**Background**

Food, feed and building-material plants stack cartons and sacks on pallets by hand at the end of their lines. One operator of such plants wants a four-axis palletizing robot arm for these places. It runs the machines itself, two shifts a day, and its own fitters repair them.

**Goals**

- Carry 30 kg at the tool flange, gripper included, with the load's centre up to 150 mm off the flange axis. Cartons measure up to 600 x 400 mm.
- Reach 1850 mm from the waist axis to the flange axis.
- At 1300 mm from the waist axis, work from the mounting level to 1250 mm above it.
- Keep the load level everywhere.
- Turn the waist at least ±150° and the tool ±300°.
- Move the three main axes at 130°/s or more, and the tool at 200°/s or more.
- Return to a taught point within ±0.5 mm.

**Constraints**

- Existing plinths have four M16 anchors on a 370 mm square.
- Grippers fit ISO 9409-1-63-4-M6. They need signals and 6 bar air from a 6 mm tube at the wrist.
- Drives and controls stand in a separate cabinet on three-phase 380 V.
- In work, nothing may swing more than 700 mm behind the waist axis.
- The arm may weigh 300 kg at most.
- If control fails at full speed, the arm must be stopped mechanically.
- A trapped person must be freed with the drives off.
- The halls are dry but dusty.
- Fitters must be able to change wearing parts on site with ordinary tools and restore each axis's zero.
- Volume is 120 a year, at a middle price.
- The maker has machining, sheet-metal, paint and assembly shops. Regional suppliers offer castings, forgings, mouldings, gears and electronics.

The designer's answer:

## Reach against torque

**1. A short lower arm and a long forearm.** The shoulder stands 100 mm ahead of the waist axis and 535 mm up. The lower arm is 600 mm, the forearm 1150 mm, and the flange axis lies 30 mm ahead of the wrist pivot. With the elbow open to 160°, shoulder to wrist is √(600² + 1150² + 2 x 600 x 1150 x cos 20°) = 1726 mm, so the reach is 100 + 1726 + 30 = 1856 mm.

I estimate 16 kg for the lower arm. About 67 kg hangs at the elbow: payload 30, forearm 21, wrist 10, rods and plate 6. With the lower arm 80° forward, its drive holds (67 x 0.6 + 16 x 0.3) x 9.81 x sin 80° = 435 N m. Equal links of 876 mm would give the same reach but ask about 635 N m there.

**2. Both arm motors at the shoulder.** A motor and reducer at the elbow would be direct, but their 22 kg would add 22 x 9.81 x 0.6 = 129 N m to the lower arm's drive. Instead, a 300 mm crank at the shoulder moves the forearm's 300 mm tail through a push rod.

**3. Rods keep the wrist level.** A fifth motor could do this, at the price of another drive, brake and cable. Two 16 mm rods and an elbow plate form two parallelograms and need only bearings. A load 150 mm off the flange axis puts about 56 N m on the wrist. At the upper rod's shortest lever, 119 mm, that is 0.47 kN. I allow three times this for hard stops, 1.4 kN. The 1150 mm rod buckles at π² x 210,000 x 3217 / 1150² = 5.0 kN.

**4. A counterweight on the crank.** Payload and wrist alone ask 40 x 9.81 x 1.15 = 451 N m about the elbow. About 15 kg of steel at 615 mm gives back 90 N m. With the forearm's and crank's own weight, I estimate 390 N m at the crank's drive. The weight's corner passes 603 mm behind the waist axis.

## What each axis needs and gets

| Axis | Needs | Gets |
|---|---|---|
| Waist | about 190 kg m² to accelerate (estimate) | 1960 N m peak: 10 rad/s², full speed in 0.25 s |
| Lower arm | 435 N m | motor 7.7 x 121 x 0.8 = 745 N m; reducer 784 N m |
| Crank | 390 N m (estimate) | the same |
| Flange | about 2 kg m² with a 600 x 400 carton off centre | 63 N m: 31 rad/s² |

**5. One motor size for three axes.** Each main axis has a 2.4 kW, 3000 r/min servo motor with a brake, at 121 to 1, so it turns at 148°/s. One spare serves all three. Cycloidal reducers with built-in main bearings take the shock and tilting loads. The flange has a 400 W motor and an 80 to 1 strain wave unit.

**6. A hollow waist.** A motor on the waist axis would block the cables. I put it 99 mm to one side, with a 23-tooth pinion on a 76-tooth wheel, ahead of a hollow 36.75 to 1 reducer. The lines rise through a fixed sleeve with a 42 mm bore. Their 950 mm between grips twists 170° each way, or 179° a metre.

## The 19 kN line from crank to tail

**7. Size it at full reach.** At 160° between the arms, the crank's peak torque pulls 1960 / (0.3 x sin 160°) = 19.1 kN through the rod.

- The 38 x 29 mm aluminium shank lies 25 mm off the line of the pins, to pass the crank's hub. Pull, bending and 2 mm of sideways offset give 17 + 68 + 7 = 92 MPa.
- Each eye has a self-aligning spherical roller bearing of 60 kN static capacity, because the pins tilt under load.
- The crank is ductile iron. Its fork holds the pin at both ends, so the 18 mm web does not take the pin's tilting moment alone.
- The tail pin stands out on one side: 19.1 kN x 22 mm on a 30 mm pin is 158 MPa, which suits 42CrMo4. It sits 60 mm deep to spread the load in the aluminium tail.

**8. Side-hung joints.** A fork at the elbow would need a wider lower arm. I hang the forearm beside the lower arm, and the wrist on the forearm's inner side, so the load comes back near the arm's plane. The price is bending in the elbow shaft: 19.1 kN x 64 mm = 1.2 kN m, or 106 MPa in a 50 mm shaft with a 25 mm bore. Taper roller pairs, 30210 at the elbow and 32008 at the wrist, are set by lock nuts and carry the cables through their shafts.

## Stopping when control fails

**9. Buffers on the arm, a bending pin at the waist.** Five polyurethane blocks meet cast flanks just past the lower arm's two limits, the forearm's upper one, and the two between the arms. The forearm's lower limit, 85° down, has no block of its own. It needs a sixth one, between turntable and crank, and room for it has yet to be found. The model that follows shows none of the changes I call for here and below, and its release waits for all of them. I estimate 330 J for a block squeezed by half, against about 300 J from the crank at full speed. A drive that still pushes at its 1960 N m peak adds 1960 x 0.122 = 239 J over the block's 7°, which is too much. Either overtravel switches must cut the drives before the blocks meet, or blocks and lugs must grow. The waist pin, below, fails under the same push. Bent 62 mm above its root and 153 mm from the axis, it holds the waist back with 1250 x 153 / 62 = 3.1 kN m. The drive takes 1.96 of that, so the pin would bend about 80° instead of 29° and let the lug pass. The waist needs such switches too, or a stronger pin.

The waist may bring 640 J (estimate). A 25 mm C45 pin bends for good at about 25³/6 x 480 MPa = 1250 N m, where 480 MPa lies between its yield and tensile strengths. It takes the blow by bending 640/1250 = 0.51 rad, or 29°. It is then replaced through the front cover. A rigid stop would pass the blow to the castings.

## Making

- Sand castings, machined: pedestal in iron; crank in ductile iron; deck ring, gear housing, turntable, arms, elbow plate and wrist housing in A356. At 120 a year this needs only patterns and cores. It asks for 1.2° of draft and core openings, which also serve as service windows.
- Seats that must be in line are bored in one set-up.
- Turned: shafts, pins, post, sleeve, adapters, tool flange. The waist gears are also hobbed.
- Milled: push rod, rod eyes, counterweight.
- Laser-cut: covers, connector plate, gaskets.
- Bought: motors, reducers, bearings, seals, connectors, clips and screws.

## Assembly and service

1. Join wheel, gear housing, deck ring, sleeve and stop pin to the waist reducer. Set this on the pedestal.
2. Add the turntable with its buffers, the cable clamp and the waist motor.
3. Join crank and lower arm by their bearing, and swing them up between the cheeks. Push in reducers, then adapters and motors from outside.
4. Slide the forearm's shaft through elbow plate and lower arm, and set the bearings.
5. Build the wrist on the bench and hang it in the forearm.
6. Pin on the levelling rods and push rod. Bolt on the counterweight.
7. Draw in the lines: power, encoders, earth, gripper cable and air. Leave 300 mm spare behind the connector plate and 170 mm behind the wrist cover, so both come off with lines attached.
8. Fit covers, fill grease, put an 8 mm pin through each main axis's zero holes and set the encoders. A two-pin gauge sets the flange.

For a shoulder motor change, the arm is first held by a hoist, since its brake leaves with the motor.

## Check against the brief

| Target | Verdict |
|---|---|
| 30 kg | Met by the drives, with 435 of 745 N m at the worst arm axis |
| Load 150 mm off axis | Met by the rods; the flange bearing is to be tested |
| Reach 1850 mm | Met, 1856 mm |
| 0 to 1250 mm high at 1300 mm | Met: from 477 mm below the mounting face to 1398 mm above |
| Level load | Met by two parallelograms; trimmed by turning a rod |
| Waist ±150°, tool ±300° | Met, ±170° and ±360° |
| 130 and 200°/s | Met, 148 and 222°/s |
| ±0.5 mm | To be tested |
| Two shifts a day | Not shown: the lives of reducers, bearings and castings must be calculated from the work cycle |
| Anchors, tool flange, gripper lines, supply | Met in size: four 18 mm holes on a 370 mm square; four M6 on 63 mm; M12 socket and 6 mm air union at the wrist; main motors for 380 V. The anchors' pull in a crash has to be worked out |
| 700 mm behind | Met, 603 mm |
| 300 kg | Met by estimate: the aim was 230 kg, but my sum by links is nearer 260 kg; to be weighed |
| Mechanical stop | Missed at the tool flange, which has no stop, and at the forearm's lower limit, where only the block between the arms stops it, up to 33° late; the arm's other blocks and the waist pin miss it too while a drive still pushes, and all ends are to be tested once that is mended. The flange needs two lugs with a loose dog between them, since it turns more than once; this costs some of its ±360°, of which ±300° must stay |
| Freeing a person | Missed while the 24 V supply is dead, otherwise to be tested: one guarded button per brake works from the cabinet's 24 V supply or, when that is dead, from a battery that isn't in the model yet, but the arm must be held first, since it can sink |
| Dust | Bearings and gears are sealed, except the rods' eight 6004, which are listed without seals and must become 6004-2RS; the pedestal's covers have gaskets; the arm's covers have none, and its castings have open holes; to be tested |
| Repair on site | Ordinary tools and standard bearings; times to be tested |
| 120 a year, middle price | Processes suit the volume; not costed |

Weak spots I accept: the reach has only 6 mm to spare. The waist pin is lost after a full crash.

One more I do not accept. With a buffer fully squeezed, the counterweight clears the pedestal's sockets by an estimated 8 mm at the worst heading, and would strike the cabinet's plugs in them, one of which carries 380 V. The lower corner towards the pedestal must be cut back, on the weight and on the crank's head, which has the same outline, until both clear the plugs too; how far, and whether the lower dowel must move, has to be worked out from the plugs' hoods.
Without 24 V, the buttons could not release the brakes. The cabinet therefore needs a 24 V battery, still missing from the model's electrics, that feeds the buttons when its supply is dead or its main switch is off. All four brakes draw 3 x 0.8 + 0.3 = 2.7 A, so an hour takes 2.7 A h; I ask for 7 A h.

design.py (build123d, millimetres) builds the pieces and their assembly, and ends with product, the parts list, where each made piece names the folder of its shop programs. Its other words: bodies: what moves as one, the first standing still; joins: how the copies of a body hold; joints: a tree, each at 0 in the pose drawn; loops: pins that close a linkage; couples: gears, screws, belts and cables; cables: drawn only; order: each copy with the way it comes from, and how far; show: about six seconds of the product at work; stands: false if it is held, hung or bolted down; mounted: what a wall, door or bench holds; carries: the load of its use; yearly: how many are made in a year; spec: the ratings, loads, sizes and flows of such a product; drives: what moves each axis; tools: tool points with their payload; unit: two parts of one bought reducer or screw. Part 1 of 4:

FILE: design.py
"""Four-axis palletizing robot with a parallel-link arm: 1850 mm reach, 30 kg payload."""

import functools
import math
from typing import NamedTuple

from build123d import *


def polar(radius, angle, centre=(0, 0)):
    return (centre[0] + radius * math.cos(math.radians(angle)), centre[1] + radius * math.sin(math.radians(angle)))


def ring(circle, count, start=0, centre=(0, 0)):
    """Places on a bolt circle."""
    return [polar(circle / 2, start + 360 * k / count, centre) for k in range(count)]


def grid(across, high, centre=(0, 0)):
    """The four corners of a rectangle."""
    return [(centre[0] + i * across / 2, centre[1] + j * high / 2) for i, j in ((1, 1), (-1, 1), (-1, -1), (1, -1))]


def box(across, high, radius, centre=(0, 0)):
    """A rounded rectangle. An outline is a list of corner circles (x, y, radius), anticlockwise; a negative radius is hollow."""
    return [(*p, radius) for p in grid(across - 2 * radius, high - 2 * radius, centre)]


def sides(corners, inset=0):
    """For each corner of an outline: centre, radius, and the directions of the normals where its arc begins and ends."""
    normals = []
    for (x0, y0, r0), (x1, y1, r1) in zip(corners, corners[1:] + corners[:1]):
        normals.append(math.degrees(math.atan2(y1 - y0, x1 - x0) - math.acos((r0 - r1) / math.hypot(x1 - x0, y1 - y0))))
    return [((x, y), r - inset, normals[k - 1], normals[k - 1] + math.copysign((math.copysign(1, r) * (normals[k] - normals[k - 1])) % 360, r))
            for k, (x, y, r) in enumerate(corners)]


def flanked(angle, radius, corner, side=1, off=0):
    """A corner circle that touches a radial flank at that radius, or stands so far off it: on its anticlockwise side, or its clockwise side (-1)."""
    return (*polar(side * (corner + off), angle + 90, polar(radius, angle)), corner)


def stepped(start, *steps, inside=False, lead=0.5):
    """The (diameter, z) profile of a turned face from (diameter, end) steps, with a lead-in on each edge."""
    out, way = [], -1 if inside else 1
    for k, (d, end) in enumerate(steps):
        low, high = (lead and (not 0 <= j < len(steps) or way * (d - steps[j][0]) > 3 * lead) for j in (k - 1, k + 1))
        out += [(d - 2 * way * lead, start), (d, start + lead)] if low else [(d, start)]
        out += [(d, end - lead), (d - 2 * way * lead, end)] if high else [(d, end)]
        start = end
    return out


def dowel_slot(at, size, pilot=(0, 0)):
    """The outline of a clocking dowel's slot, which points at the spigot or dowel that centres the piece."""
    heading = math.degrees(math.atan2(at[1] - pilot[1], at[0] - pilot[0]))
    return [(*polar(end, heading, at), (size + DOWEL_PLAY) / 2) for end in (-DOWEL_FLOAT, DOWEL_FLOAT)]


def arch(bends, radius, half, turn, run_out):
    """The outline of a narrow band that passes over one or two centres, turns down by an angle at each end, and runs out straight."""
    left, right = [(*polar(run_out, 90 + way * (90 + turn), polar(radius, 90 + way * turn, at)), half) for at, way in ((bends[0], 1), (bends[-1], -1))]
    return [left, *[(*at, half - radius) for at in bends], right, *[(*at, radius + half) for at in bends[::-1]]]


class Screws(NamedTuple):
    """A set of screws: thread, places, and the depth to which their holes are tapped."""

    size: int
    places: list
    depth: float = 0


class Turned(NamedTuple):
    """A turned piece: its two profiles, and its outside grooves as (diameter, from, to)."""

    outside: list
    inside: list
    grooves: tuple = ()


class Servo(NamedTuple):
    """An AC servo motor; lengths count back from its flange face, and pairs are (diameter, length) or (from, to)."""

    width: int
    flange: int
    body: int
    cap: tuple
    pilot: tuple
    screw: int
    holes: list
    shaft: tuple
    collar: tuple
    key: tuple  # width, and the hub's keyway from the axis
    stator: tuple  # bore, outside
    stack: tuple
    brake: tuple  # diameter, from, to
    end: Screws  # the thread in the shaft's end


class Taper(NamedTuple):
    """A taper roller bearing, as its data sheet gives it."""

    bore: int
    outside: int
    width: float
    cone: float
    cup: float
    roller: float
    rollers: int
    angle: float  # of the cup's raceway
    lean: float  # of the rollers
    apex: float


class Clip(NamedTuple):
    """A P-clip."""

    bundle: int
    wide: int
    band: float  # with its lining
    screw: int
    reach: float  # from the bundle to the screw


class Lug(NamedTuple):
    """A cast lug for buffers, by the shoulder's axis: the bearings of their faces, and the lanes of its root, of their middle and of its end."""

    faces: tuple
    root: float
    lane: float
    end: float


# Metric threads and their screws
PITCH = {3: 0.5, 4: 0.7, 5: 0.8, 6: 1, 8: 1.25, 10: 1.5, 12: 1.75, 16: 2}
TAP_DRILL = {3: 2.5, 4: 3.3, 5: 4.2, 6: 5, 8: 6.8, 10: 8.5, 12: 10.2, 16: 14}
CLEARANCE = {3: 3.4, 4: 4.5, 5: 5.5, 6: 6.6, 8: 9, 10: 11, 12: 13.5, 16: 18}
HEAD = {4: 7, 5: 8.5, 6: 10, 8: 13, 10: 16, 12: 18}
COUNTERBORE = {4: 8, 5: 10, 6: 11, 8: 15, 10: 18, 12: 20}
KEY = {3: 2.5, 4: 3, 5: 4, 6: 5, 8: 6, 10: 8, 12: 10}
SUNK_HEAD = 2.24  # a countersunk head, in thread diameters
LEAD = 0.8  # lead-in of milled seats
EDGE = 0.5  # the break on machined edges that a hand meets
DOWEL_PLAY, DOWEL_FLOAT = 0.03, 1  # a dowel that only clocks a piece stands in a slot: its play across, and its room each way along
PILOT_PLAY, RIM_PLAY = 0.05, 0.3  # comes off each spigot, and off the large rims
PRESS, SEAT_PRESS, RING_PRESS = 0.03, 0.05, 0.02  # interference of dowels, of cups and journals in castings, and of other bearing rings
DRAFT, BLEND = 1.2, 3  # of the castings
SLOPE = math.tan(math.radians(DRAFT))
COVER, PANEL_T = 4, 6  # sheet of the covers, and of the connector plate
RUN_OUT = 3  # pitches of drilled hole under a thread
O_RING, O_GROOVE = 2, (3, 2.65)  # cord; what the groove takes off the diameter, and its width
FACE_GROOVE = (3, 1.6)  # width and depth of an O-ring's groove in a flat face
FACE_SINK = FACE_GROOVE[1] - O_RING / 2
SOFT_PRESS = 0.4  # interference of rubber plugs and sleeves
RUNNING = 0.1  # between the fixed and the moving part of a bought unit
SLIDING = 0.01  # comes off the journal of a bearing ring that slides on

# Skeleton. Pieces of the arm are drawn in its plane: x along the link, z along the pivots, 0 on the waist axis.
SHOULDER = (100, 535)
ARM = 600
FOREARM = 1150
CRANK = 300  # also the forearm's tail
LOWER_OFFSET = (-260, 155)  # of the lower levelling rod from the lower arm
UPPER_OFFSET = (145, 180)  # of the upper levelling rod from the forearm
FLANGE_AHEAD = 30
WAIST_TURN = 33  # the arm's heading from the pedestal's front
LEAN = 30  # lower arm, back from upright
RISE = 8  # forearm, above level
WAIST_RANGE, FLANGE_RANGE = 170, 360
SHOULDER_RANGE, FOREARM_RANGE = (-32, 80), (-20, 85)  # forward from upright; down from level
ARMS_APART = (53, 160)  # the controller also keeps lower arm and crank this far apart
ELBOW = polar(ARM, 90 + LEAN, SHOULDER)
WRIST = polar(FOREARM, RISE, ELBOW)

# Pedestal; its front is +x
PEDESTAL_H = 190
DRUM_R = 232
DRUM_WALL = 8
DRUM_LIP = 16
FOOT_TOP = 24
FOOT_RELIEF = 10
FLOOR_TOP = FOOT_RELIEF + 6  # the cast floor shuts the terminal room
FOOT_HALF, FOOT_CORNER, FOOT_R = 240, 148, 16
FOOT_PAD = box(96, 96, 20, (182, 182))
ANCHORS = Screws(16, grid(370, 370))
FOOT_DOWEL, FOOT_DOWELS = 12, [(-214, 158), (-214, -158)]
RIB_ANGLES, RIB_T, RIB_REACH, RIB_TOP = (54, 126, -54, -126), 12, 262, 165
NAME_PAD, NAME_PAD_TOP = box(90, 40, 8, (0, -238)), 122
NAME_PAD_ROOM = box(74, 60, 6, (0, -220))  # the pad is cored from inside to the drum's wall
PORT_FACE = 238
PORT_WALL = 20
PORT_SEAT = PORT_FACE - 8
PORT_MID = 100
FRONT_PORT, FRONT_COVER, FRONT_WINDOW = (312, 184), (286, 134), (246, 96)
REAR_PORT, REAR_COVER, REAR_WINDOW = (296, 180), (272, 134), (236, 98)
COVER_R = 10
GASKET, GASKET_SET = 2, 1.6  # under both covers: free and squeezed
FRONT_SCREWS = Screws(4, grid(266, 114) + [(0, 57), (0, -57)], 10)
REAR_SCREWS = Screws(4, grid(254, 116) + [(0, 58), (0, -58)], 10)

# Connector plate and board
SOCKETS = [(-92, 0), (-40, 0)]  # two bulkhead housings, size 16B
SOCKET_CUT, SOCKET_HOLES, SOCKET_FLANGE, SOCKET_INSERT = (35, 82), (32, 103), 4.5, 12
SOCKET_SCREWS = Screws(4, [p for at in SOCKETS for p in grid(*SOCKET_HOLES, at)], PANEL_T)
AIR_INLET, BULKHEAD, BULKHEAD_HOLE, BULKHEAD_L = (6, 34), 14, 14.5, 18
BUTTONS, BUTTON_D, BUTTON_HOLE, BUTTON_L = [(32 + 24 * k, 34) for k in range(4)], 12, 12.4, 22
BOARD, BOARD_T, BOARD_AT = (104, 62), 1.6, (58, -14)
BOARD_HOLES, BOARD_HOLE = grid(94, 52), 3.2
CELL_AT, CELL_PEGS, CELL_PEG = (-32, 0), [(6, 23.24), (-6, -23.24)], 2.64  # the holder of the encoders' AA cell
STANDOFF_D, STANDOFF_L, TERMINAL_H = 4.2, 16, 9.2
BOARD_PLUGS = {"J1": (44, 0), "J2": (9, -24), "J3": (-47, 0), **{f"SW{k + 1}": (27 - 13 * k, 24) for k in range(len(BUTTONS))}}  # cabinet, brakes, encoders, buttons

# Waist reducer, size 100C, from its carrier's face
WAIST_SEAT = 138
WAIST_CARRIER, WAIST_CARRIER_L, WAIST_BORE = 176, 72, 74
WAIST_CASE, WAIST_FLANGE, WAIST_FLANGE_Z = 214, 250, (28, 50)
WAIST_CASE_Z, WAIST_O_RING, WAIST_RACE = (8, 66), 57, (196, 20, 56)  # the race: diameter, from, to
WAIST_HUB_FOOT, WAIST_INPUT_TOP, WAIST_INPUT_SPIGOT = 30, 82, 66
CARRIER_SCREWS = Screws(10, ring(150, 12, 15), 19)
WHEEL_SCREWS = Screws(6, ring(86, 6), 9)
WAIST_RATIO = 36.75

# Deck ring
DECK_R, DECK_TOP = 215, 208
DECK_SPIGOT, DECK_SPIGOT_L = 380, 8
DECK_INSIDE, DECK_FLOOR, DECK_UNDER, DECK_PAD, DECK_PAD_R = 180, 142, 126, 118, 92
DECK_SCREWS = Screws(8, ring(406, 16, 3), DRUM_LIP)
DECK_O_RING = 124  # round the sleeve and the grease way, inside the carrier's screws
GREASE_WAY, WAIST_DRAIN = 8, Screws(10, [(54, 0)], WAIST_SEAT - DECK_PAD)  # down through the carrier to a plug behind the front cover
EARTH_R, EARTH_BEARING, EARTH_LUG, SPRING_WASHER = 48, 60, (10, 1.7, 18, 5.5), (6.1, 11.8, 1.6)  # the lug: width, palm, length, barrel
EARTH_SCREW = Screws(6, [polar(EARTH_R, EARTH_BEARING)], 11)

# Waist stop. A lug under the gear housing meets a soft steel pin at 171 degrees each way. The pin bends at 1250 N m, so the 640 J of a run at
# full speed and reach bend it by 29 degrees; it is then changed through the front cover
STOP_R, STOP_D, STOP_TOP = 153, 25, 200
STOP_FLANGE, STOP_SPIGOT, STOP_WAY = (70, 14), (40, 4), 40  # the way: how deep the deck is bored, so that the pin has room to bend
STOP_ROOT, STOP_L = STOP_SPIGOT[1], STOP_TOP - DECK_PAD
STOP_PIN = Turned(stepped(-STOP_FLANGE[1], (STOP_FLANGE[0], 0), (STOP_SPIGOT[0] - PILOT_PLAY, STOP_ROOT))
                  + [(STOP_D + 6, STOP_ROOT), (STOP_D, STOP_ROOT + 5), (STOP_D, STOP_L - 1), (STOP_D - 2, STOP_L)], [])
STOP_SCREWS = Screws(8, ring(56, 6, 30), 18)
STOP_LUG = box(44, 22, 4, (3 - STOP_R, 0))

# Cable sleeve
SLEEVE_D, SLEEVE_BORE, SLEEVE_L, SLEEVE_FLANGE, SLEEVE_O_RING = 50, 42, 144, (72, 6), 8
SLEEVE = Turned(stepped(-SLEEVE_FLANGE[1], (SLEEVE_FLANGE[0], 0), (SLEEVE_D - PILOT_PLAY, SLEEVE_L), lead=1),
                stepped(-SLEEVE_FLANGE[1], (SLEEVE_BORE, SLEEVE_L), inside=True, lead=1.5), ((SLEEVE_D - O_GROOVE[0], SLEEVE_O_RING, SLEEVE_O_RING + O_GROOVE[1]),))
SLEEVE_SCREWS = Screws(5, ring(61, 4, 45), 12)

# Harness. A clip grips it on the pedestal's floor and a clamp above the sleeve; the 950 mm between twist by 180 degrees a metre at most
RISERS = {"waist power": (10, 72), "shoulder power": (10, 124), "shoulder encoder": (6, 166), "waist encoder": (6, 199), "crank encoder": (6, 232), "crank power": (10, 274),
          "wrist power": (8, 321), "wrist encoder": (6, 358), "gripper": (6, 30)}  # diameter of each cable, and its place round the air tube
EARTH_LEAD = 4
SLEEVE_BUNDLE = {"air": (0, 0, 6), "earth": (*polar(5.6, 199), EARTH_LEAD), **{name: (*polar(12.5, angle), d) for name, (d, angle) in RISERS.items()}}
FLOOR_BUNDLE = {**SLEEVE_BUNDLE, "deck earth": (*polar(5.6, 20), EARTH_LEAD)}
ARM_BUNDLE_D, ARM_LINES = 16, {"wrist power": 60, "earth": -8, "wrist encoder": -60, "gripper": -131, "air": 158}  # the five lines that go up the arm, and their places
ARM_BUNDLE = {name: (*polar((ARM_BUNDLE_D - SLEEVE_BUNDLE[name][2]) / 2, angle), SLEEVE_BUNDLE[name][2]) for name, angle in ARM_LINES.items()}
CLAMP_BUNDLE = {name: (1.12 * x, 1.12 * y, d) for name, (x, y, d) in SLEEVE_BUNDLE.items()}  # spread, for the webs of the rubber block
WRIST_BUNDLE = {name: (1.35 * x, -1.35 * y, d) for name, (x, y, d) in ARM_BUNDLE.items() if name != "earth"}
LOOP_R, LOOP_BEND, LOOP_START, LOOP_END = 160, 55, 120, -120  # the loop on the floor: its radius, its bend into the sleeve, and the bearings of its ends
SERVICE_BEND, SERVICE_AT = 46, (-124, -85)  # of the slack between connector plate and clip
SERVICE_LOOP = [*[(*polar(SERVICE_BEND, heading - 90, SERVICE_AT), 36, heading) for heading in range(-90, 91, 45)], (-106, 80, 50, 90)]  # x, y, height and heading
FLOOR_CLIP, ARM_CLIP, GUIDE_CLIP = Clip(35, 15, 2.8, 6, 27.5), Clip(15, 12, 2.3, 5, 14.5), Clip(20, 12, 1.4, 5, 18)  # the first two grip; in the nylon guide the lines can turn
CLIP_LEGS, CLIP_BOSS, CLIP_SPACER = 2, (22, 10), (5.3, 10, 20)
FLOOR_CLIP_SEAT = FLOOR_TOP + CLIP_BOSS[1]
FLOOR_CLIP_SCREW = Screws(FLOOR_CLIP.screw, [polar(LOOP_R - FLOOR_CLIP.reach, LOOP_START)], FLOOR_CLIP_SEAT - FOOT_RELIEF)
SHOULDER_LOOP = [(54, 344, -20, 0), (88, 313, -24, -60), (125, 282, -27, 0), (163, 326, -28, 90)]  # x, height, lane and heading of the wrist lines' slack loop
ELBOW_BEND, WRIST_BEND = 24, 30  # of the wrist lines, into the two hollow shafts
WRIST_LOOP = [(-9, 32, 60, 85), (30, 72, 82, 40), (82, 106, 74, -10), (106, 66, 74, -110)]  # the slack behind the wrist's cover: x, y, lane and heading

# Waist clamp. Two screws draw a jaw against a forked frame, and squeeze a split rubber block by an eighth of its section on all the lines
CLAMP_BOSS_R, CLAMP_T, CLAMP_WAY = 56, 12, 42
CLAMP_BLOCK, CLAMP_LIP, CABLE_GRIP = 44, 3, 0.5  # the block when free; its lips; what its holes are smaller than the cables
CLAMP = [(CLAMP_WAY / 2 - 1, CLAMP_WAY / 2 + 1, 1), (CLAMP_WAY / 2 - 4, 49, 4), (-25, 49, 4), (-25, -49, 4), (CLAMP_WAY / 2 - 4, -49, 4), (CLAMP_WAY / 2 - 1, -CLAMP_WAY / 2 - 1, 1),
         (3 - CLAMP_WAY / 2, 3 - CLAMP_WAY / 2, -3), (3 - CLAMP_WAY / 2, CLAMP_WAY / 2 - 3, -3)]
CLAMP_SCREWS = Screws(5, grid(24, 90, (-2, 0)), 15)
JAW, JAW_SCREWS = (76, 20), Screws(5, [(30, 0), (-30, 0)], 17)

# Waist gears
MODULE, WHEEL_TEETH, PINION_TEETH, BACKLASH = 2, 76, 23, 0.1
WHEEL_W, WHEEL_SINK, PINION_W, PINION_L, PINION_HUB = 16, 7, 18, 46, 38
WHEEL = Turned(stepped(0, (MODULE * (WHEEL_TEETH + 2), WHEEL_W), lead=0), stepped(0, (WAIST_INPUT_SPIGOT, WHEEL_W), inside=True))
MOTOR_BEARING = 163  # the waist motor's direction from the waist axis
WAIST_MOTOR = polar(MODULE * (WHEEL_TEETH + PINION_TEETH) / 2, MOTOR_BEARING)

# Servo motor, frame 130, from its flange face
MOTOR = Servo(130, 12, 130, (96, 160), (110, 6), 8, ring(145, 4, 45), (22, 55), (28, 10), (6, 13.8), (72, 118), (20, 92), (103, 98, 122), Screws(8, [(0, 0)], 19))
ENCODER = (0.45, 16)  # share of the motor's width, length
POWER_SOCKET, POWER_PLUG = (23, 10), (27, 34, 26)  # M23 x 1 and its length; diameter, height to the bend, outlet
SIGNAL_SOCKET, SIGNAL_PLUG = (12, 8), (15, 18, 18)  # M12 x 1
POWER_SOCKET_Z = 112
END_WASHER = (9, 28, 3)
PINION = Turned(stepped(0, (MODULE * (PINION_TEETH + 2), PINION_W), lead=0) + [(PINION_HUB, PINION_W)] + stepped(0, (PINION_HUB, PINION_L))[2:],
                stepped(0, (MOTOR.shaft[0], PINION_L), inside=True))

# Gear housing
HOUSING_FOOT = WAIST_SEAT + WAIST_FLANGE_Z[1]
HOUSING_R, HOUSING_RIM, HOUSING_SEAT = 177, 202, 222
HOUSING_FOOT_R, DOME_R, DOME_TOP, MOTOR_FACE = 131, 94, 255, 273
HOUSING_BORES = [(WAIST_CASE, 18), (184, 24), (164, 51)]
MOTOR_BOSS = box(132, 132, 30, WAIST_MOTOR)
PINION_ROOM = [(MOTOR.pilot[0], 7), (90, 34), (52, 69)]
SLEEVE_SEAL, SLEEVE_PASS = (SLEEVE_D, 72, 8), 56
CASE_SCREWS = Screws(10, ring(233, 10, MOTOR_BEARING + 18), 21)
WAIST_MOTOR_SCREWS = Screws(8, [(x + WAIST_MOTOR[0], y + WAIST_MOTOR[1]) for x, y in MOTOR.holes], 15)
GREASE_PITCH, PLUG_L = 1, 8
WAIST_PLUGS = Screws(10, [polar(72, -100)], 16)
DOWEL, TABLE_DOWEL_AT = (12, 32), polar(158, -135)  # the same dowel places the counterweight

# Turntable
TABLE_R, TABLE_UNDER, TABLE_TOP = 200, 218, 250
TABLE_SCREWS = Screws(8, [polar(168, a) for a in (0, 30, 72, 90, 108, 126, -30, -72, -90, -108, -126, -144, -162)], 20)
DOWEL_DEPTH = 14
TABLE_TIES, TIE_SINK = TABLE_SCREWS.places[::2], 6  # these holes are also sunk from below, for the fixture's bolts
CHEEK_IN, CHEEK_OUT, CHEEK_R = 100, 150, 116
CHEEK = [(SHOULDER[0] - CHEEK_R + 10, 240, 10), (SHOULDER[0] + CHEEK_R - 10, 240, 10), (SHOULDER[0] + CHEEK_R - 20, 610, 20), (*SHOULDER, CHEEK_R)]
FLARE = 14  # the front corners rise from the disc at this angle
FRONT_WALL, FRONT_WALL_TOP = 18, 330
POCKET_X, POCKET_W, POCKET_FOOT, POCKET_DEPTH = [14 + 32 * k for k in range(5)], 20, 266, 30
POCKET_TOPS = (408, 350)  # in the far cheek, and in the near one
FRONT_POST = (176, 40, 36, 362)  # behind the front wall: x, y, width, top
EYE_AT, EYE_BOSS, EYE_SEAT = (105, 124), 38, 672
EYE_BOSS_HOLE, EYE_BOSS_HOLE_AT = Screws(6, [(0, 0)], 10), (108, 659)  # in the front of the near boss: from the middle, height
EYE_RING, EYE_SHAFT, EYE_TURN = (35, 63), 27, -22  # DIN 580
EYE_BOLTS = Screws(16, [EYE_AT, (EYE_AT[0], -EYE_AT[1])], 31)
CHEEK_HOLE, CHEEK_HOLE_AT = 22, (82, 385)
CLIP_SCREWS = Screws(5, [(48, 357), (116, 355)], 12)
ANCHOR = (SHOULDER[0] + LOWER_OFFSET[0], SHOULDER[1] + LOWER_OFFSET[1])
EAR_OUT = 128

# Shoulder reducers, size 80E, from the carrier's face
HUB_SEAT, HUB_FACE = 92, 97
REDUCER_CARRIER, REDUCER_CARRIER_L, REDUCER_CASE, REDUCER_FLANGE, REDUCER_FLANGE_T = 160, 70, 190, 222, 14
REDUCER_SCREWS = Screws(8, ring(206, 12, 15), 20)
HUB_BOLTS, HUB_BOLT_SEAT = Screws(12, ring(112, 8, 22.5), 26), 57
HUB_O_RING, ADAPTER_O_RING = 132, 177  # outside the hub's bolts; inside the case's screws
REDUCER_RACE, INPUT_GEAR, INPUT_GEAR_Z = (176, 16, 54), 46, (18, 32)
SHOULDER_RATIO = 121

# Motor adapter, from the cheek's face
ADAPTER_D, ADAPTER_T, ADAPTER_SINK = 232, 36, 8.5
ADAPTER = Turned(stepped(1, (ADAPTER_D, ADAPTER_T), lead=1.5),
                 stepped(1, (REDUCER_FLANGE, REDUCER_FLANGE_T), (MOTOR.pilot[0], ADAPTER_T), inside=True, lead=1))
ADAPTER_SCREWS = WAIST_MOTOR_SCREWS._replace(places=MOTOR.holes)
ADAPTER_PLUGS = Screws(10, [(0, 76), (0, -76)], ADAPTER_T - REDUCER_FLANGE_T)

# Lower arm; +y is its back
ARM_NEAR, ARM_FAR, ARM_PARTING, ARM_WALL = 37, -83, -23, 8
ARM_HUB_R, ARM_HEAD = 95, (ARM, -12, 68)
ARM_OUTLINE = [(0, 0, ARM_HUB_R), ARM_HEAD]
ARM_HOLES, ARM_HOLE = [(246, -8), (409, -10)], 30
ARM_STEP = (-50, 23)  # the hub is set back below this x to this z, beside the crank
HUB_ROOM, HUB_BOSS_R, HEAD_ROOM, ARM_MOUTH = (-57, 0), 52, -36, (60, 46)
HUB_WALL = 16  # beside the mouth, where it carries the horn
MOUTH_R, MOUTH_PRESS, MOUTH_LIP = 14, 2.4, 3  # the mouth is cast, so its grommet is tighter than the others, and has a lip on each side
NOSE_ROOT, HORN_ROOT = HUB_ROOM[0] + 1, HUB_ROOM[1] - 1  # the cables leave the mouth between nose and horn
MOUTH_CLIP_SCREW = Screws(ARM_CLIP.screw, [(-110, -ARM_CLIP.reach)], 12)  # under the horn
MOUTH_LANE = HORN_ROOT - CLIP_SPACER[2] - ARM_CLIP.bundle / 2 - ARM_CLIP.band
ARM_LUG, ARM_LUG_LANE = box(28, 104, 10, (504, 86)), (-31, 11)  # it passes beside the levelling rod
ARM_PAD = (box(62, 40, 10, (264, -60)), -108)
PAD_SCREWS, PAD_FRONT = Screws(8, [(252, -97), (276, -97)], 14), -80  # in the pad's front, by x and z
HUB_BEARING, HUB_BEARING_Z = (40, 80, 18, 53), 12  # 6208
ELBOW_BEARING, ELBOW_SEAL = Taper(50, 90, 21.75, 20, 17, 9.4, 20, 16, 14.12, -128), (60, 90, 8)  # 30210
ELBOW_CONE, ELBOW_SHOULDER, ELBOW_PASS = 24, -16, 80
ELBOW_DRUM_R, ELBOW_PORT, ELBOW_COVER_D = 66, 96, 122
ELBOW_COVER_SCREWS = Screws(4, ring(108, 4, 45), 12)
ELBOW_NIPPLE_Z, NIPPLE, NIPPLE_L = -7, Screws(6, [(0, 0)], 8), 5.5  # between the two cups

# End stops of the arm. Five buffers of 95 Shore A polyurethane stand on cast lugs, and cast flanks meet their whole faces just past the controller's limits.
# Squeezed by half, in 7 degrees, a buffer takes 330 J at 42 kN. At full speed and load the crank brings 300 J, and the lower arm 160, which need 5 degrees;
# all else is clear that far
BUFFER, BUFFER_AT, STOP_STROKE = (58, 36, 32), 128, 7  # along the radius, along the pivot, and thick; from the pivot to its middle
BUFFER_FROM, BUFFER_TO = BUFFER_AT - BUFFER[0] / 2, BUFFER_AT + BUFFER[0] / 2
BUFFER_SCREWS, BUFFER_FLOOR = Screws(6, [(14, 0), (-14, 0)], 12), 6
ARM_ENDS, CRANK_END, ARMS_ENDS = (90 - SHOULDER_RANGE[0] + 1, 90 - SHOULDER_RANGE[1] - 1), 180 - FOREARM_RANGE[0] + 1, (ARMS_APART[0] - 1, ARMS_APART[1] + 0.5)
WEB = (40, 58)  # the lane of the crank's arm and of the elbow plate
# Lower arm, backward and forward: the far ear's lug meets the end of a recess in the arm's far side, and a nose on its hub
EAR_LUG, FAR_RECESS = Lug((99, 145), -CHEEK_IN, -77.5, -58), -52
BACK_FLANK, NOSE_FLANK = (face - end for face, end in zip(EAR_LUG.faces, ARM_ENDS))
HORN_BACK = 56  # the angle over which the root of a nose or horn spreads
BACK_RIB = [flanked(BACK_FLANK + 2, 86, 6, -1), (*polar(70, BACK_FLANK - 30), 14), flanked(BACK_FLANK + 2, BUFFER_TO - 2, 8, -1)]
EAR = [(*ANCHOR, 44), (20, 500, 28), *[(x + SHOULDER[0], y + SHOULDER[1], r) for x, y, r in (flanked(EAR_LUG.faces[0], along, 10, 1, 26) for along in (90, BUFFER_TO))]]
# Between the arms, shut and open: a lug on the crank's back meets the end of a recess in the arm's near side, and a horn on its hub
CRANK_LUG, NEAR_RECESS = Lug((-37, 9), WEB[0], 17, -3), -8
SHUT_FLANK, HORN_FLANK = (face + end for face, end in zip(CRANK_LUG.faces, ARMS_ENDS))
# Forearm up: the near cheek's lug meets a lobe of the crank
CHEEK_LUG, CHEEK_LUG_T = Lug((256,), CHEEK_IN, 77, 57), 30
LOBE_FLANK = CHEEK_LUG.faces[0] - CRANK_END
CRANK_LOBE = [(*polar(66, 4), 10), flanked(LOBE_FLANK, BUFFER_TO - 2, 12, -1), flanked(LOBE_FLANK, 62, 10, -1)]

# Crank and counterweight; +y points down
CRANK_HUB_R, CRANK_CUP = 84, (76, 30)
HUB_FLAT, HUB_FLAT_BEARING = 71, 90 - ARMS_ENDS[1] - STOP_STROKE  # room for the push rod at full reach
CRANK_OUTLINE = [(0, 0, 65), (150, -56, 28), (270, -200, -154), (575, -8, 10), (575, 70, 10), (400, 460, -400)]
CRANK_RIB = [(70, 14, 10), (254, 24, 10)]  # from the hub to the fork
FORK = [(CRANK, 0, 32), *[(*polar(out, angle, (CRANK, 0)), r) for out, angle, r in ((52.5, 76, 8), (12, 118, 50), (52.5, 158, 8))]]  # it carries the pin at both ends
FORK_ROOM, FORK_JAW, FORK_BOSS = 44, (101.5, 116), 38  # the radius of the rod's room; the jaw's lane; the boss under the jaw
TOOLING_HOLES = Screws(8, [(125, 45), (205, -28), (430, -10), (430, 35)])
JOURNAL_SEAT, CUP_FLOOR = 36, HUB_FACE - CRANK_CUP[1]
JOURNAL_COLLAR, JOURNAL_FACE, JOURNAL_FLOAT = 50, WEB[0] + 2, 1  # the reducers place both links along the axis, so the bearing floats on the journal
JOURNAL_RUN = (HUB_BEARING[0] - 2 * SLIDING, HUB_BEARING_Z - JOURNAL_FLOAT, HUB_BEARING_Z + HUB_BEARING[2] + JOURNAL_FLOAT)
JOURNAL = Turned(stepped(JOURNAL_RUN[1], JOURNAL_RUN[::2], (JOURNAL_COLLAR, JOURNAL_FACE), (JOURNAL_SEAT + SEAT_PRESS, CUP_FLOOR - 1), lead=1), [])
WEIGHT_AT, WEIGHT_FAR, WEIGHT_EDGE = 615, -10, 2  # the weight lies behind the crank's head, and swings outside the pedestal
WEIGHT_OUTLINE = box(120, 322, 8, (WEIGHT_AT, 42))
WEIGHT_SCREWS, WEIGHT_SINK = Screws(10, grid(60, 100, (WEIGHT_AT, 54)), 20), 10.5
WEIGHT_DOWELS, WEIGHT_PIN_OUT = [(WEIGHT_AT, -60), (WEIGHT_AT, 168)], 11
WEIGHT_SLOT = dowel_slot(WEIGHT_DOWELS[1], DOWEL[0], WEIGHT_DOWELS[0])  # in the crank
WEIGHT_RELIEF, WEIGHT_RELIEF_AT, WEIGHT_RELIEF_END = 70, (552, -122), 4  # room for the levelling rod behind the top corner

# Push rod and its pins
PUSH_LANE, PUSH_EYE_R, PUSH_EDGE = (61, 96), 40, 1.5
PUSH_SHANK, PUSH_NEAR, PUSH_NECK = (6, 44), 90, 40  # the shank lies behind the line of the pins, and passes under the reducer's rim
PUSH_BENDS = [[(x, y - PUSH_NECK) for x in (start, ARM - start)] for start, y in zip((74, 30), PUSH_SHANK)]
PUSH_OUTLINE = [(0, 0, PUSH_EYE_R), *[(*at, -PUSH_NECK) for at in PUSH_BENDS[0]], (ARM, 0, PUSH_EYE_R), *[(*at, PUSH_NECK) for at in PUSH_BENDS[1][::-1]]]
PUSH_BEVELS = [arch(bends, PUSH_NECK + side * PUSH_EDGE, PUSH_EDGE, *end)  # the chamfers of the shank's near side follow its necks, and run out before the eyes
               for bends, side, end in zip(PUSH_BENDS, (-1, 1), ((43, 2), (8, 8)))]
PUSH_BEARING, PUSH_RACE = (30, 62, 25, 36), (41, 5)  # BS2-2206, self-aligning by 2 degrees: 60 kN static, for 19 kN in the rod at peak torque and full reach; raceway and ribs
PUSH_CLIP, PUSH_SHOULDER = (65, 2, 2.15, 7.3, 5.5), 4  # groove, ring, slot, lug and back
EYE_SHOULDER, EYE_LIP, PIN_HEAD, PIN_SPIGOT = 2, 3, 3, 4
PUSH_MOUTH = PUSH_BEARING[1] - 2 * EYE_LIP  # the bore through the eye's shoulder
PUSH_SEAT, PUSH_FACE, PUSH_COLLAR = PUSH_LANE[0] + PUSH_SHOULDER, 99.5, 36  # each pin's collar draws the inner ring and a spacer against a face of crank or tail
PUSH_SPACER = Turned(stepped(PUSH_SEAT + PUSH_BEARING[2], (PUSH_COLLAR, PUSH_FACE), lead=0.3),
                     stepped(PUSH_SEAT + PUSH_BEARING[2], (PUSH_BEARING[0] + 0.1, PUSH_FACE), inside=True, lead=0.3))
GUIDE_WASHER = (PUSH_COLLAR + 0.4, 76, 3)  # keeps the rod from rolling on its two bearings
CRANK_PIN_SEAT, TAIL_SPIGOT, PUSH_THREAD = 40, 60, Screws(12, [(0, 0)], 26)  # in the crank's web; the pin's length in the aluminium tail
CRANK_PIN = Turned(stepped(WEB[0], (CRANK_PIN_SEAT - 2 * SLIDING, PUSH_SEAT - 2), (PUSH_COLLAR, PUSH_SEAT), (PUSH_BEARING[0] - SLIDING, FORK_JAW[1] - 0.5)), [])
TAIL_PIN = Turned(stepped(PUSH_SEAT - 5, (PUSH_COLLAR, PUSH_SEAT), (PUSH_BEARING[0] - SLIDING, PUSH_FACE + TAIL_SPIGOT)), [])
CAP_D, CAP_T = 52, 12  # under the head of each pin's screw
TAIL_CAP = Turned(stepped(0, (CAP_D, CAP_T), lead=1.5), [(CLEARANCE[PUSH_THREAD.size], 0), (CLEARANCE[PUSH_THREAD.size], CAP_T - 6.7), (26.9, CAP_T)])

# Zero holes. A pin through each pair sets the waist to the pedestal's front, and arm and crank to LEAN and RISE.
# A two-pin gauge sets the tool flange's dowel hole from the hole in the wrist's side
ZERO_HOLE, ZERO_DEPTH = 8, 14
WAIST_ZERO = polar(189, 160)
ZERO_R, ARM_ZERO, CRANK_ZERO = 125, 267, 235  # bearings on the far and on the near cheek
NOSE_ZERO, LOBE_ZERO = polar(ZERO_R, ARM_ZERO - 90 - LEAN), polar(ZERO_R, CRANK_ZERO - 180 - RISE)

# Levelling rods, their eyes and pins
ROD_D, ROD_THREAD, ROD_SHORT = 16, 38, 40
ROD_PITCHES = (1.5, 2)  # of a rod's two ends: a turn of the rod sets its length by 0.5, and so levels the flange
EYE_R, EYE_W, SOCKET_D, SOCKET_END, EYE_THREAD = 26, 31, 24, 62, 26
EYE_SHANK, EYE_FILLET = 30, 10
ROD_BEARING, ROD_CLIP = (20, 42, 12, 27), (44.5, 1.75, 1.85, 5.9, 4.1)  # 6004
ROD_GAP, ROD_FOOT = 4.5, 32
ROD_PIN_L = ROD_GAP + 2 * ROD_BEARING[2]
ROD_PIN = Turned(stepped(-PIN_SPIGOT, (ROD_BEARING[0] - SLIDING, ROD_PIN_L), (26, ROD_PIN_L + PIN_HEAD)),
                 [(CLEARANCE[8], -PIN_SPIGOT), (CLEARANCE[8], ROD_PIN_L + PIN_HEAD - 4.5), (18, ROD_PIN_L + PIN_HEAD)])
ROD_SPACER = Turned(stepped(0, (ROD_FOOT, ROD_GAP - 1), (26, ROD_GAP), lead=0.3), stepped(0, (20.1, ROD_GAP), inside=True, lead=0.3))
PIN_SEAT, PIN_THREAD = PIN_SPIGOT + 1, 22
UPPER_BOSS = 70  # the lane where the upper rod's pins stand
POST_END = WEB[0] - 2 * (ROD_GAP - EYE_SHOULDER) - EYE_W
POST_D, POST_FLANGE, POST_L = 40, (78, 10), POST_END + EAR_OUT
POST = Turned(stepped(-POST_FLANGE[1], (POST_FLANGE[0], 0), (POST_D - PILOT_PLAY, POST_L), lead=1), [])
POST_SCREWS = Screws(8, ring(60, 4, 45), EAR_OUT - CHEEK_IN)

# Elbow plate
PLATE_HUB_R, PLATE_HUB_END, PLATE_BOSS_R = 52, 85, 20
PLATE_OUTLINE = [(0, 0, PLATE_HUB_R), (*UPPER_OFFSET, PLATE_BOSS_R + 3), (*LOWER_OFFSET, PLATE_BOSS_R)]
PLATE_WINDOW = [(-8, 86, 14), (56, 146, 12), (-128, 132, 12)]
PLATE_TOOLING = Screws(8, [(-141, 154), (-130, 80), (-70, 50), (60, 75)])
PLATE_BEARING, PLATE_CLIP, PLATE_SHOULDER = (50, 80, 16, 61), (83.5, 2.5, 2.65, 8.5, 7), 46  # 6010

# Forearm; +y is its top
FORE_FAR, FORE_NEAR, FORE_PARTING, FORE_WALL = 108, 218, 126, 6
BARREL_R = 81
FORE_OUTLINE = [(-179, -16, 16), (FOREARM - 72, -61, -12), (FOREARM, 0, BARREL_R), (790, -300, 400), (-179, 90, 16)]
TAIL_OUTLINE, TAIL_NEAR = [(-CRANK, 0, 33), (-150, -10, 16), (-150, 78, 16), (-296, 58, 30)], 188
TAIL_BOSS, ELBOW_LUG_R = 48, 70
ELBOW_PAD, BARREL_FLOOR, COVER_RIM = 132, 167, 202
COVER_SEAT = FORE_NEAR - COVER
COVER_START, COVER_SEAM = 682, 805
SERVICE_COVER = [(COVER_START + 4, -36, 3), (COVER_SEAM - 4, -38, 3), (COVER_SEAM - 4, 93, 3), (COVER_START + 4, 93, 3)]
SIDE_COVER = [(COVER_SEAM + 4, -38, 3), (FOREARM - 70, -57, -12), (FOREARM, 0, BARREL_R - 4), (COVER_SEAM + 4, 93, 3)]
SERVICE_WINDOW = box(74, 92, 16, (743, 28))
SIDE_WINDOW = [(850, -5, 16), (FOREARM - 76, -48, -20), (FOREARM, 0, 55), (850, 58, 16)]
SERVICE_SCREWS = Screws(4, [(694, 24), (792, 24)], 12)
SIDE_SCREWS = Screws(4, [polar(65, 72, (FOREARM, 0)), polar(65, -98, (FOREARM, 0)), (820, -24), (820, 80)], 12)
COVER_STEP = box(20, 180, 4, (COVER_START + 10, 30))  # its left side is the step down to the covers' seat
AIR_SLOT = (1027, 186, 76, 18)  # in the underside: x, z, length, width
AIR_MOUTH = [(end * (AIR_SLOT[2] - AIR_SLOT[3]) / 2, 0, AIR_SLOT[3] / 2) for end in (-1, 1)]
COVER_DIMPLE = (6, 3)  # on the wrist's axis: countersink and hole
NIPPLE_BEARING, NIPPLE_R, NIPPLE_BOSS = 104, 87, 18  # the wrist bearings' grease nipple, on a boss on top of the barrel
FOREARM_TOOLING = Screws(8, [(743, 4), (900, 26), (1045, 10)])  # in the far wall, under the two covers
FOREARM_CLIP_AT, FOREARM_CLIP_SEAT = (743, 28), FORE_FAR + FORE_WALL + CLIP_BOSS[1]  # under the service cover
FOREARM_CLIP_SCREW = Screws(ARM_CLIP.screw, [(FOREARM_CLIP_AT[0], FOREARM_CLIP_AT[1] + ARM_CLIP.reach)], FOREARM_CLIP_SEAT - FORE_FAR)
FOREARM_EARTH = Screws(EARTH_SCREW.size, [(758, -2)], FOREARM_CLIP_SEAT - FORE_FAR)  # on a boss beside the clip
BEND_LANE, GUIDE_AT = 169, FOREARM - 62  # the centre of the lines' bend into the wrist shaft; the guide holds them there, 6 mm off the cover's liner
GUIDE_SEAT, GUIDE_SCREW = BEND_LANE + WRIST_BEND - GUIDE_CLIP.bundle / 2 - GUIDE_CLIP.band, Screws(GUIDE_CLIP.screw, [(GUIDE_AT, GUIDE_CLIP.reach)], 12)
LINER, LINER_T = [(FOREARM - 70, 10, 30), (FOREARM, 0, 45)], 1

# Elbow and wrist shafts
ELBOW_FLANGE, ELBOW_SPIGOT, ELBOW_BORE, ELBOW_END = (108, 96), (60, 8), 25, -52
NUT_PITCH, ELBOW_LOCK, WRIST_LOCK = 1.5, (70, 11, 61, 74), (58, 9, 50, 62)  # slotted nuts KM10 and KM8; root and tip of their tab washers MB10 and MB8
TAB_T, TAB, TAB_WAY, SHIELD_T = 1.25, (6, 2.5), (7, 3), 0.3  # the washers' sheet and inner tab; its keyway; the Nilos rings' sheet
PLATE_BEARING_END = PLATE_SHOULDER + 2 * PLATE_BEARING[2]
ELBOW_NUT = ELBOW_SHOULDER - ELBOW_BEARING.width
ELBOW_JOURNALS = [(ELBOW_BEARING.bore - SLIDING, ELBOW_NUT + 2, PLATE_SHOULDER), (PLATE_BEARING[0] + RING_PRESS, PLATE_SHOULDER, PLATE_BEARING_END)]  # both cones slide on
ELBOW_SHAFT = Turned(stepped(ELBOW_END, (ELBOW_BEARING.bore, ELBOW_NUT + 2), *[run[::2] for run in ELBOW_JOURNALS], (60, ELBOW_FLANGE[1]), (ELBOW_FLANGE[0], FORE_FAR),
                             (ELBOW_SPIGOT[0] - PILOT_PLAY, FORE_FAR + ELBOW_SPIGOT[1]), lead=1),
                     stepped(ELBOW_END, (ELBOW_BORE, FORE_FAR + ELBOW_SPIGOT[1]), inside=True, lead=2), ((47.7, ELBOW_NUT + 0.5, ELBOW_NUT + 4.5),))
ELBOW_SCREWS = Screws(8, ring(88, 8, 22.5), ELBOW_PAD - FORE_FAR)
LUG_HOLES, LUG_HOLES_END = sorted(ELBOW_SCREWS.places, key=lambda at: at[1])[:2], ELBOW_PAD + 8  # the two that lie below the box are drilled through the lug
ELBOW_DOWEL, ELBOW_DOWEL_AT = 8, (0, 44)
ELBOW_SLOT = dowel_slot(ELBOW_DOWEL_AT, ELBOW_DOWEL)
SEAL_RING = Turned(stepped(ELBOW_CONE, (ELBOW_SEAL[0], PLATE_SHOULDER), lead=1), stepped(ELBOW_CONE, (ELBOW_BEARING.bore + 0.1, PLATE_SHOULDER), inside=True))
WRIST_NEAR = 104
WRIST_BEARING, WRIST_SEAL = Taper(40, 68, 19, 19, 14.5, 6.6, 22, 13.86, 12.36, -114.3), (50, 68, 8)  # 32008
WRIST_FLANGE, WRIST_SPIGOT, WRIST_BORE, WRIST_END = (92, 114), (40, 6), 28, 181
WRIST_CONE, WRIST_SHOULDER, WRIST_PASS, BARREL_RECESS = 125, 150, 60, (98, 115)
WRIST_NUT = WRIST_SHOULDER + WRIST_BEARING.width
WRIST_JOURNAL = (WRIST_BEARING.bore - SLIDING, WRIST_CONE, WRIST_NUT - 2)
WRIST_NIPPLE_Z = (WRIST_CONE + WRIST_BEARING.width + WRIST_SHOULDER) / 2
WRIST_SHAFT = Turned(stepped(WRIST_NEAR - WRIST_SPIGOT[1], (WRIST_SPIGOT[0] - PILOT_PLAY, WRIST_NEAR), WRIST_FLANGE, (WRIST_SEAL[0], WRIST_CONE),
                             WRIST_JOURNAL[::2], (WRIST_BEARING.bore, WRIST_END), lead=1),
                     stepped(WRIST_NEAR - WRIST_SPIGOT[1], (WRIST_BORE, WRIST_END), inside=True, lead=2), ((37.7, WRIST_NUT - 4.5, WRIST_NUT - 0.5),))
WRIST_PAD, WRIST_WAY = 12, 29
WRIST_SCREWS, WRIST_SINK = Screws(6, ring(72, 6), WRIST_PAD), 6.5
WRIST_DOWEL, WRIST_DOWEL_AT = 6, (0, 36)
WRIST_SLOT = dowel_slot(WRIST_DOWEL_AT, WRIST_DOWEL)

# Wrist housing
WRIST_MID, WRIST_WALL, WRIST_UNDER = 46, 7, -102  # the lane of the flange and of the parting
WRIST_OUTLINE = [(-60, -92, 12), (76, -92, 12), (190, -74, -102), (128, 124, 14), (72, 112, 16), (-20, 6, 36), (-56, -62, 16)]
HORN_OUTLINE = [(114, 96, 16), (*UPPER_OFFSET, 21), (76, 98, 14)]
WRIST_APRON, WRIST_SEAM = 2.5, 47  # the front stands proud below this height
WRIST_VENT, WRIST_VENT_AT, WRIST_ZERO = 5, (46, -70), (-50, -84)
SHELF, SHELF_TOP, MOTOR_WAY, PLUG_WAY = -54, -39, 64, (48, 18)
WRIST_BULGE = 59  # round the reducer, on the far side
BULGE_BEVEL = arch([(0, 0)], WRIST_BULGE + 1.5, 1.5, 36, 2)  # the break on its lower edge
WRIST_WINDOW = [(-34, -18, 12), (62, -18, 12), (80, 36, 12), (26, 36, 12), (-20, 3, 13)]
WRIST_COVER = [(-49, -30, 8), (79, -30, 8), (103, 57, 8), (20, 57, 8), (-37, 12, 8)]
WRIST_COVER_SCREWS = Screws(4, [(-49, -30), (79, -30), (98, 55), (22, 56), (-37, 12)], 12)
AIR_OUTLET = (78, 35)
TOOL_SOCKET_AT, TOOL_SOCKET, TOOL_SOCKET_HOLE = (71, 10), (16, 15), 16.2  # M12 panel socket for the gripper: its thread and length

# Wrist drive, from the reducer's output face: a strain wave unit of size 25, 107 across its flange, with eight M5 on 96
DRIVE_FACE, DRIVE_D, DRIVE_BODY, DRIVE_OUTPUT, DRIVE_PILOT = -112, 107, 86, 68, 80
DRIVE_CASE, DRIVE_FLANGE = (4, 46), 36
DRIVE_SCREWS = Screws(5, ring(96, 8, 22.5), 10)
DRIVE_RACE, WAVE_GENERATOR, DRIVE_FLOOR, END_CAP = (74, 8, 18), (61, 25, 38), 16, (16, 5)
WRIST_RATIO = 80
SMALL_MOTOR = Servo(60, 8, 88, (56, 114), (50, 3), 5, ring(70, 4, 45), (14, 30), (17, 3), (5, 9.3), (30, 54), (14, 62), (50, 66, 84), Screws(5, [(0, 0)], 12))
SMALL_PLUG, SMALL_PLUGS = (16, 13), (48, 66)  # width and height; along the motor
WAVE_WASHER = (5.5, 18, 2)
SEAT_D, SEAT_T = DRIVE_D - RIM_PLAY, SHELF - DRIVE_FACE - DRIVE_CASE[1]
MOTOR_SEAT = Turned(stepped(-2, (DRIVE_PILOT - PILOT_PLAY, 0), (SEAT_D, SEAT_T)), stepped(-2, (SMALL_MOTOR.pilot[0], SEAT_T), inside=True))
SMALL_MOTOR_SCREWS = Screws(SMALL_MOTOR.screw, SMALL_MOTOR.holes, 9.5)  # blind, since the grease room lies under them
THIN_CORD, THIN_GROOVE, SEAT_O_RING, PILOT_O_RING = 1.5, (2, 1.15), 85.5, 55.5  # the seat's two O-rings: on the reducer inside its screws, and under the motor
FILL_WAY, BLEED_WAY = (90, 11), (180, 8)  # through the seat's rim, to a nipple on the far side and a plug at the back: bearing, and the hole in the housing
THIN_SINK, BLEED_PLUG_L = THIN_GROOVE[1] - THIN_CORD / 2, 6

# Tool flange to ISO 9409-1-63-4-M6, from its tool face
FLANGE_D, FLANGE_T, FLANGE_SINK = 80, 11, 5.5
TOOL_FLANGE = Turned(stepped(0, (FLANGE_D, FLANGE_T + 2)), stepped(0, (40, 6), (20, FLANGE_T), (DRIVE_OUTPUT, FLANGE_T + 2), inside=True))
TOOL_THREADS = Screws(6, ring(63, 4, 45), FLANGE_T + 2)
TOOL_DOWEL, TOOL_DOWEL_AT = 6, (31.5, 0)
FLANGE_SCREWS = Screws(5, ring(54, 8, 22.5), 11)
FLANGE_DOWEL, FLANGE_DOWEL_AT = (4, 12), (0, 27)  # pressed into the reducer's output, it clocks the flange
FLANGE_SLOT = dowel_slot(FLANGE_DOWEL_AT, FLANGE_DOWEL[0])

UP = (Align.CENTER, Align.CENTER, Align.MIN)
DOWN = (Align.CENTER, Align.CENTER, Align.MAX)
SIDE = Rot(90, 0, 0)  # the arm's plane
OVER = Rot(0, 180, 0)

# Shapes and features that many pieces share


def outline(corners, z=0, inset=0):
    with BuildSketch(Plane.XY.offset(z), mode=Mode.PRIVATE) as sketch:
        if len(corners) == 1:
            with Locations(corners[0][:2]):
                Circle(corners[0][2] - inset)
        else:
            arcs = [[polar(r, a, centre) for a in (a0, (a0 + a1) / 2, a1)] for centre, r, a0, a1 in sides(corners, inset)]
            with BuildLine():
                for arc, following in zip(arcs, arcs[1:] + arcs[:1]):
                    ThreePointArc(*arc)
                    Line(arc[2], following[0])
            make_face()
    return sketch.sketch


def prism(corners, low, high, inset=0):
    with BuildPart(mode=Mode.PRIVATE) as body:
        extrude(outline(corners, low, inset), high - low, dir=(0, 0, 1))
    return body.part


def slab(corners, low, high, parting, edge=0, inset=0):
    """An outline drawn both ways from a casting's parting, with draft and rounded edges."""
    with BuildPart(mode=Mode.PRIVATE) as body:
        face = outline(corners, parting, inset).face()
        face = face if face.normal_at().Z > 0 else -face
        for end in {low, high} - {parting}:
            extrude(face if end > parting else -face, abs(end - parting), taper=DRAFT)
        if edge:
            fillet([e for e in body.edges() if any(abs(e.center().Z - end) < 0.01 for end in {low, high} - {parting})], edge)
    return body.part


def rim_break(corners, z, size=EDGE, frame=Location()):
    """Chamfers the edges that lie along this outline in the face at z: the mouth of a recess, or a band beside the piece."""
    with BuildPart(mode=Mode.PRIVATE) as cutter:
        add(prism(corners, z - size - EDGE, z + 2 * size, -size - EDGE))
        chamfer(cutter.edges().group_by(Axis.Z)[0], size + 2 * EDGE)
    add(frame * cutter.part, mode=Mode.SUBTRACT)


def drafted(corners, root, level, end, edge=0):
    """A lug or recess with draft from its root, which has this outline at that level."""
    return slab(corners, *sorted((root, end)), root, edge, -abs(level - root) * SLOPE)


def inside_corners(casting):
    faces = {}
    for face in casting.faces():
        for edge in face.edges():
            faces.setdefault(edge, []).append(face)
    normals = {edge: [face.normal_at(edge @ 0.5) for face in pair] for edge, pair in faces.items() if len(pair) == 2}
    return [edge for edge, (a, b) in normals.items() if a.dot(b) < 0.95 and a.cross(b).dot(edge % 0.5) < 0]


def revolved(profile, radii=None):
    """A solid from a closed (diameter, z) profile; radii rounds the corners of those numbers."""
    with BuildPart(mode=Mode.PRIVATE) as body:
        with BuildSketch(Plane.XZ) as section:
            Polygon(*[(d / 2, z) for d, z in profile], align=None)
            for k, radius in (radii or {}).items():
                fillet(section.vertices().sort_by_distance((profile[k][0] / 2, profile[k][1]))[0], radius)
        revolve(axis=Axis.Z)
    return body.part


def turned(piece):
    with BuildPart(mode=Mode.PRIVATE) as body:
        add(revolved(piece.outside + (piece.inside[::-1] or [(0, piece.outside[-1][1]), (0, piece.outside[0][1])])))
        for d, low, high in piece.grooves:
            add(revolved([(d, low), (d + 12, low), (d + 12, high), (d, high)]), mode=Mode.SUBTRACT)
    return body.part


def tube(bore, outside, low, high, lead=0.5):
    return turned(Turned(stepped(low, (outside, high), lead=lead), stepped(low, (bore, high), inside=True, lead=lead) if bore else []))


def face_at(z, at=(0, 0), under=False):
    """Where holes start: a face that looks along +z, or along -z."""
    return Pos(*at, z) * (Rot(180, 0, 0) if under else Rot(0, 0, 0))


def holes(places, z, steps, under=False, lead=0, frame=Location()):
    """Stepped holes from a face: (diameter, depth) for each step, and a lead-in at the mouth."""
    profile, start = [(0, 0), (steps[0][0] + 2 * lead, 0)], lead
    for d, depth in steps:
        profile += [(d, -start), (d, -depth)] if start else [(d, -depth)]
        start = depth
    with Locations(*[frame * face_at(z, at, under) for at in places]):
        add(revolved(profile + [(0, -start)]), mode=Mode.SUBTRACT)


def drilled(places, z, size, depth, under=False):
    """Blind holes that end in the drill's point."""
    with Locations(*[face_at(z, at, under) for at in places]):
        add(revolved([(0, 0), (size, 0), (size, -depth), (0, -depth - 0.3 * size)]), mode=Mode.SUBTRACT)


def seat(at, z, steps, under=False, frame=Location()):
    holes([at], z, steps, under, LEAD, frame)


def tapped(screws, z, under=False, frame=Location(), pitch=None):
    core = screws.size - pitch if pitch else TAP_DRILL[screws.size]
    holes(screws.places, z, [(screws.size, screws.depth), (core, screws.depth + RUN_OUT * (pitch or PITCH[screws.size]))], under, frame=frame)


def cleared(screws, z, depth, sunk=0, under=False, edge=0):
    """Clearance holes, counterbored if the heads are sunk."""
    holes(screws.places, z, ([(COUNTERBORE[screws.size], sunk)] if sunk else []) + [(CLEARANCE[screws.size], depth)], under, edge)


def open_holes(screws, low, high):
    """Clearance holes that stay empty, with both mouths broken."""
    for z, under in ((high, False), (low, True)):
        cleared(screws, z, high - low, under=under, edge=EDGE)


def face_groove(size, z, under=False, groove=FACE_GROOVE):
    wide, deep = groove
    with Locations(face_at(z, under=under)):
        add(tube(size - wide, size + wide, -deep, 0, lead=0), mode=Mode.SUBTRACT)


def pin_seat(at, z, bearing, size, depth=PIN_THREAD, under=False):
    seat(at, z, [(bearing[0], PIN_SEAT)], under)
    tapped(Screws(size, [at], depth), z, under)


def bearing_eye(at, low, high, bearing, clip, shoulder=EYE_SHOULDER, count=2, press=0):
    """Room for bearings between a shoulder and a circlip."""
    seat(at, high, [(bearing[1] - press, high - low - shoulder), (bearing[1] - 2 * EYE_LIP, high - low)])
    holes([at], low + shoulder + count * bearing[2] + clip[2], [(clip[0], clip[2])])


def tab_way(size, end, cone):
    """The keyway for a tab washer, from a shaft's end to the back of its cone."""
    wide, deep = TAB_WAY
    with Locations(SIDE):
        add(prism([(0, end, wide / 2), (0, cone, wide / 2)], -size / 2 - 1, deep - size / 2), mode=Mode.SUBTRACT)


def radial(at, z, angle):
    """On a link's rim: z points out from a pivot's axis."""
    return Pos(*at, z) * Rot(0, 0, angle) * Plane.YZ.location


def grease_way(frame, outside, bore):
    holes(NIPPLE.places, outside, [(NIPPLE.size, NIPPLE.depth), (TAP_DRILL[NIPPLE.size], outside - bore / 2 + 1)], frame=frame)


def cover(corners, screws, thick=COVER, edge=0):
    """Its edges are broken by tumbling, or by a chamfer where one is given."""
    with BuildPart(mode=Mode.PRIVATE) as plate:
        add(prism(corners, 0, thick))
        if edge:
            chamfer(plate.edges().group_by(Axis.Z)[-1], edge)
        holes(screws.places, thick, [(CLEARANCE[screws.size], thick)], lead=(SUNK_HEAD * screws.size - CLEARANCE[screws.size]) / 2 + 0.02)
    return plate.part


def gasket(size, window, screws):
    with BuildPart(mode=Mode.PRIVATE) as sheet:
        add(prism(box(*size, COVER_R), 0, GASKET))
        add(prism(box(*window, COVER_R), 0, GASKET), mode=Mode.SUBTRACT)
        cleared(screws, GASKET, GASKET)
    return sheet.part


def buffer_lug(lug):
    """A wedge between two buffers, or a bar behind one."""
    first, last, thick, ends = lug.faces[0], lug.faces[-1], BUFFER[2], (BUFFER_FROM + 1, BUFFER_TO - 2)
    back = (last, -1, thick) if last != first else (first, 1, thick + CHEEK_LUG_T - 4)
    return drafted([*[flanked(first, along, 2, 1, thick) for along in ends], *[flanked(back[0], along, 2, *back[1:]) for along in ends[::-1]]], *lug[1:])


def buffer_seats(lug):
    """On a lug's flanks, which lean by its draft: z points to the buffer's face, x along the radius."""
    lean = math.copysign(DRAFT, lug.end - lug.root)
    return [Rot(0, 0, face) * Pos(BUFFER_AT, side * BUFFER[2], lug.lane) * Rot(side * (90 - lean), 0, 0) for face, side in zip(lug.faces, (1, -1))]


def teeth(count, width):
    """An involute spur gear of 20 degrees, with a tooth on +x."""
    pitch = MODULE * count / 2
    base, root, tip = pitch * math.cos(math.radians(20)), pitch - 1.25 * MODULE, pitch + MODULE
    involute = lambda r: math.degrees(math.tan(a := math.acos(min(base / r, 1))) - a)
    half = lambda r: 90 / count - math.degrees(BACKLASH / 2 / pitch) + involute(pitch) - involute(r)
    start = max(base, root)
    radii = [start, (start + tip) / 2, tip]
    with BuildSketch(mode=Mode.PRIVATE) as tooth:
        with BuildLine():
            ThreePointArc(*[polar(r, -half(r)) for r in radii])
            ThreePointArc(polar(tip, -half(tip)), (tip, 0), polar(tip, half(tip)))
            ThreePointArc(*[polar(r, half(r)) for r in radii[::-1]])
            Polyline(polar(start, half(start)), polar(root - 1, half(start)), polar(root - 1, -half(start)), polar(start, -half(start)))
        make_face()
    with BuildPart(mode=Mode.PRIVATE) as gear:
        with BuildSketch():
            Circle(root)
            with PolarLocations(0, count):
                add(tooth.sketch)
        extrude(amount=width)
    return gear.part


def keyway(low, high, key=MOTOR.key, mode=Mode.SUBTRACT):
    with Locations((0, 0, low)):
        Box(key[1], key[0], high - low, align=(Align.MIN, Align.CENTER, Align.MIN), mode=mode)


# Base


def port(rear=False):
    """On the pedestal's front or rear: z points out, y up."""
    return Rot(0, 0, 180 * rear) * Pos(0, 0, PORT_MID) * Plane.YZ.location


def port_face(rear=False):
    """On a port's cast face, which leans back by the draft."""
    return port(rear) * Pos(0, 0, PORT_FACE - (PORT_MID - FOOT_RELIEF) * SLOPE) * Rot(-DRAFT, 0, 0)


def cover_seat(size):
    return box(size[0] + 2, size[1] + 2, COVER_R + 1)
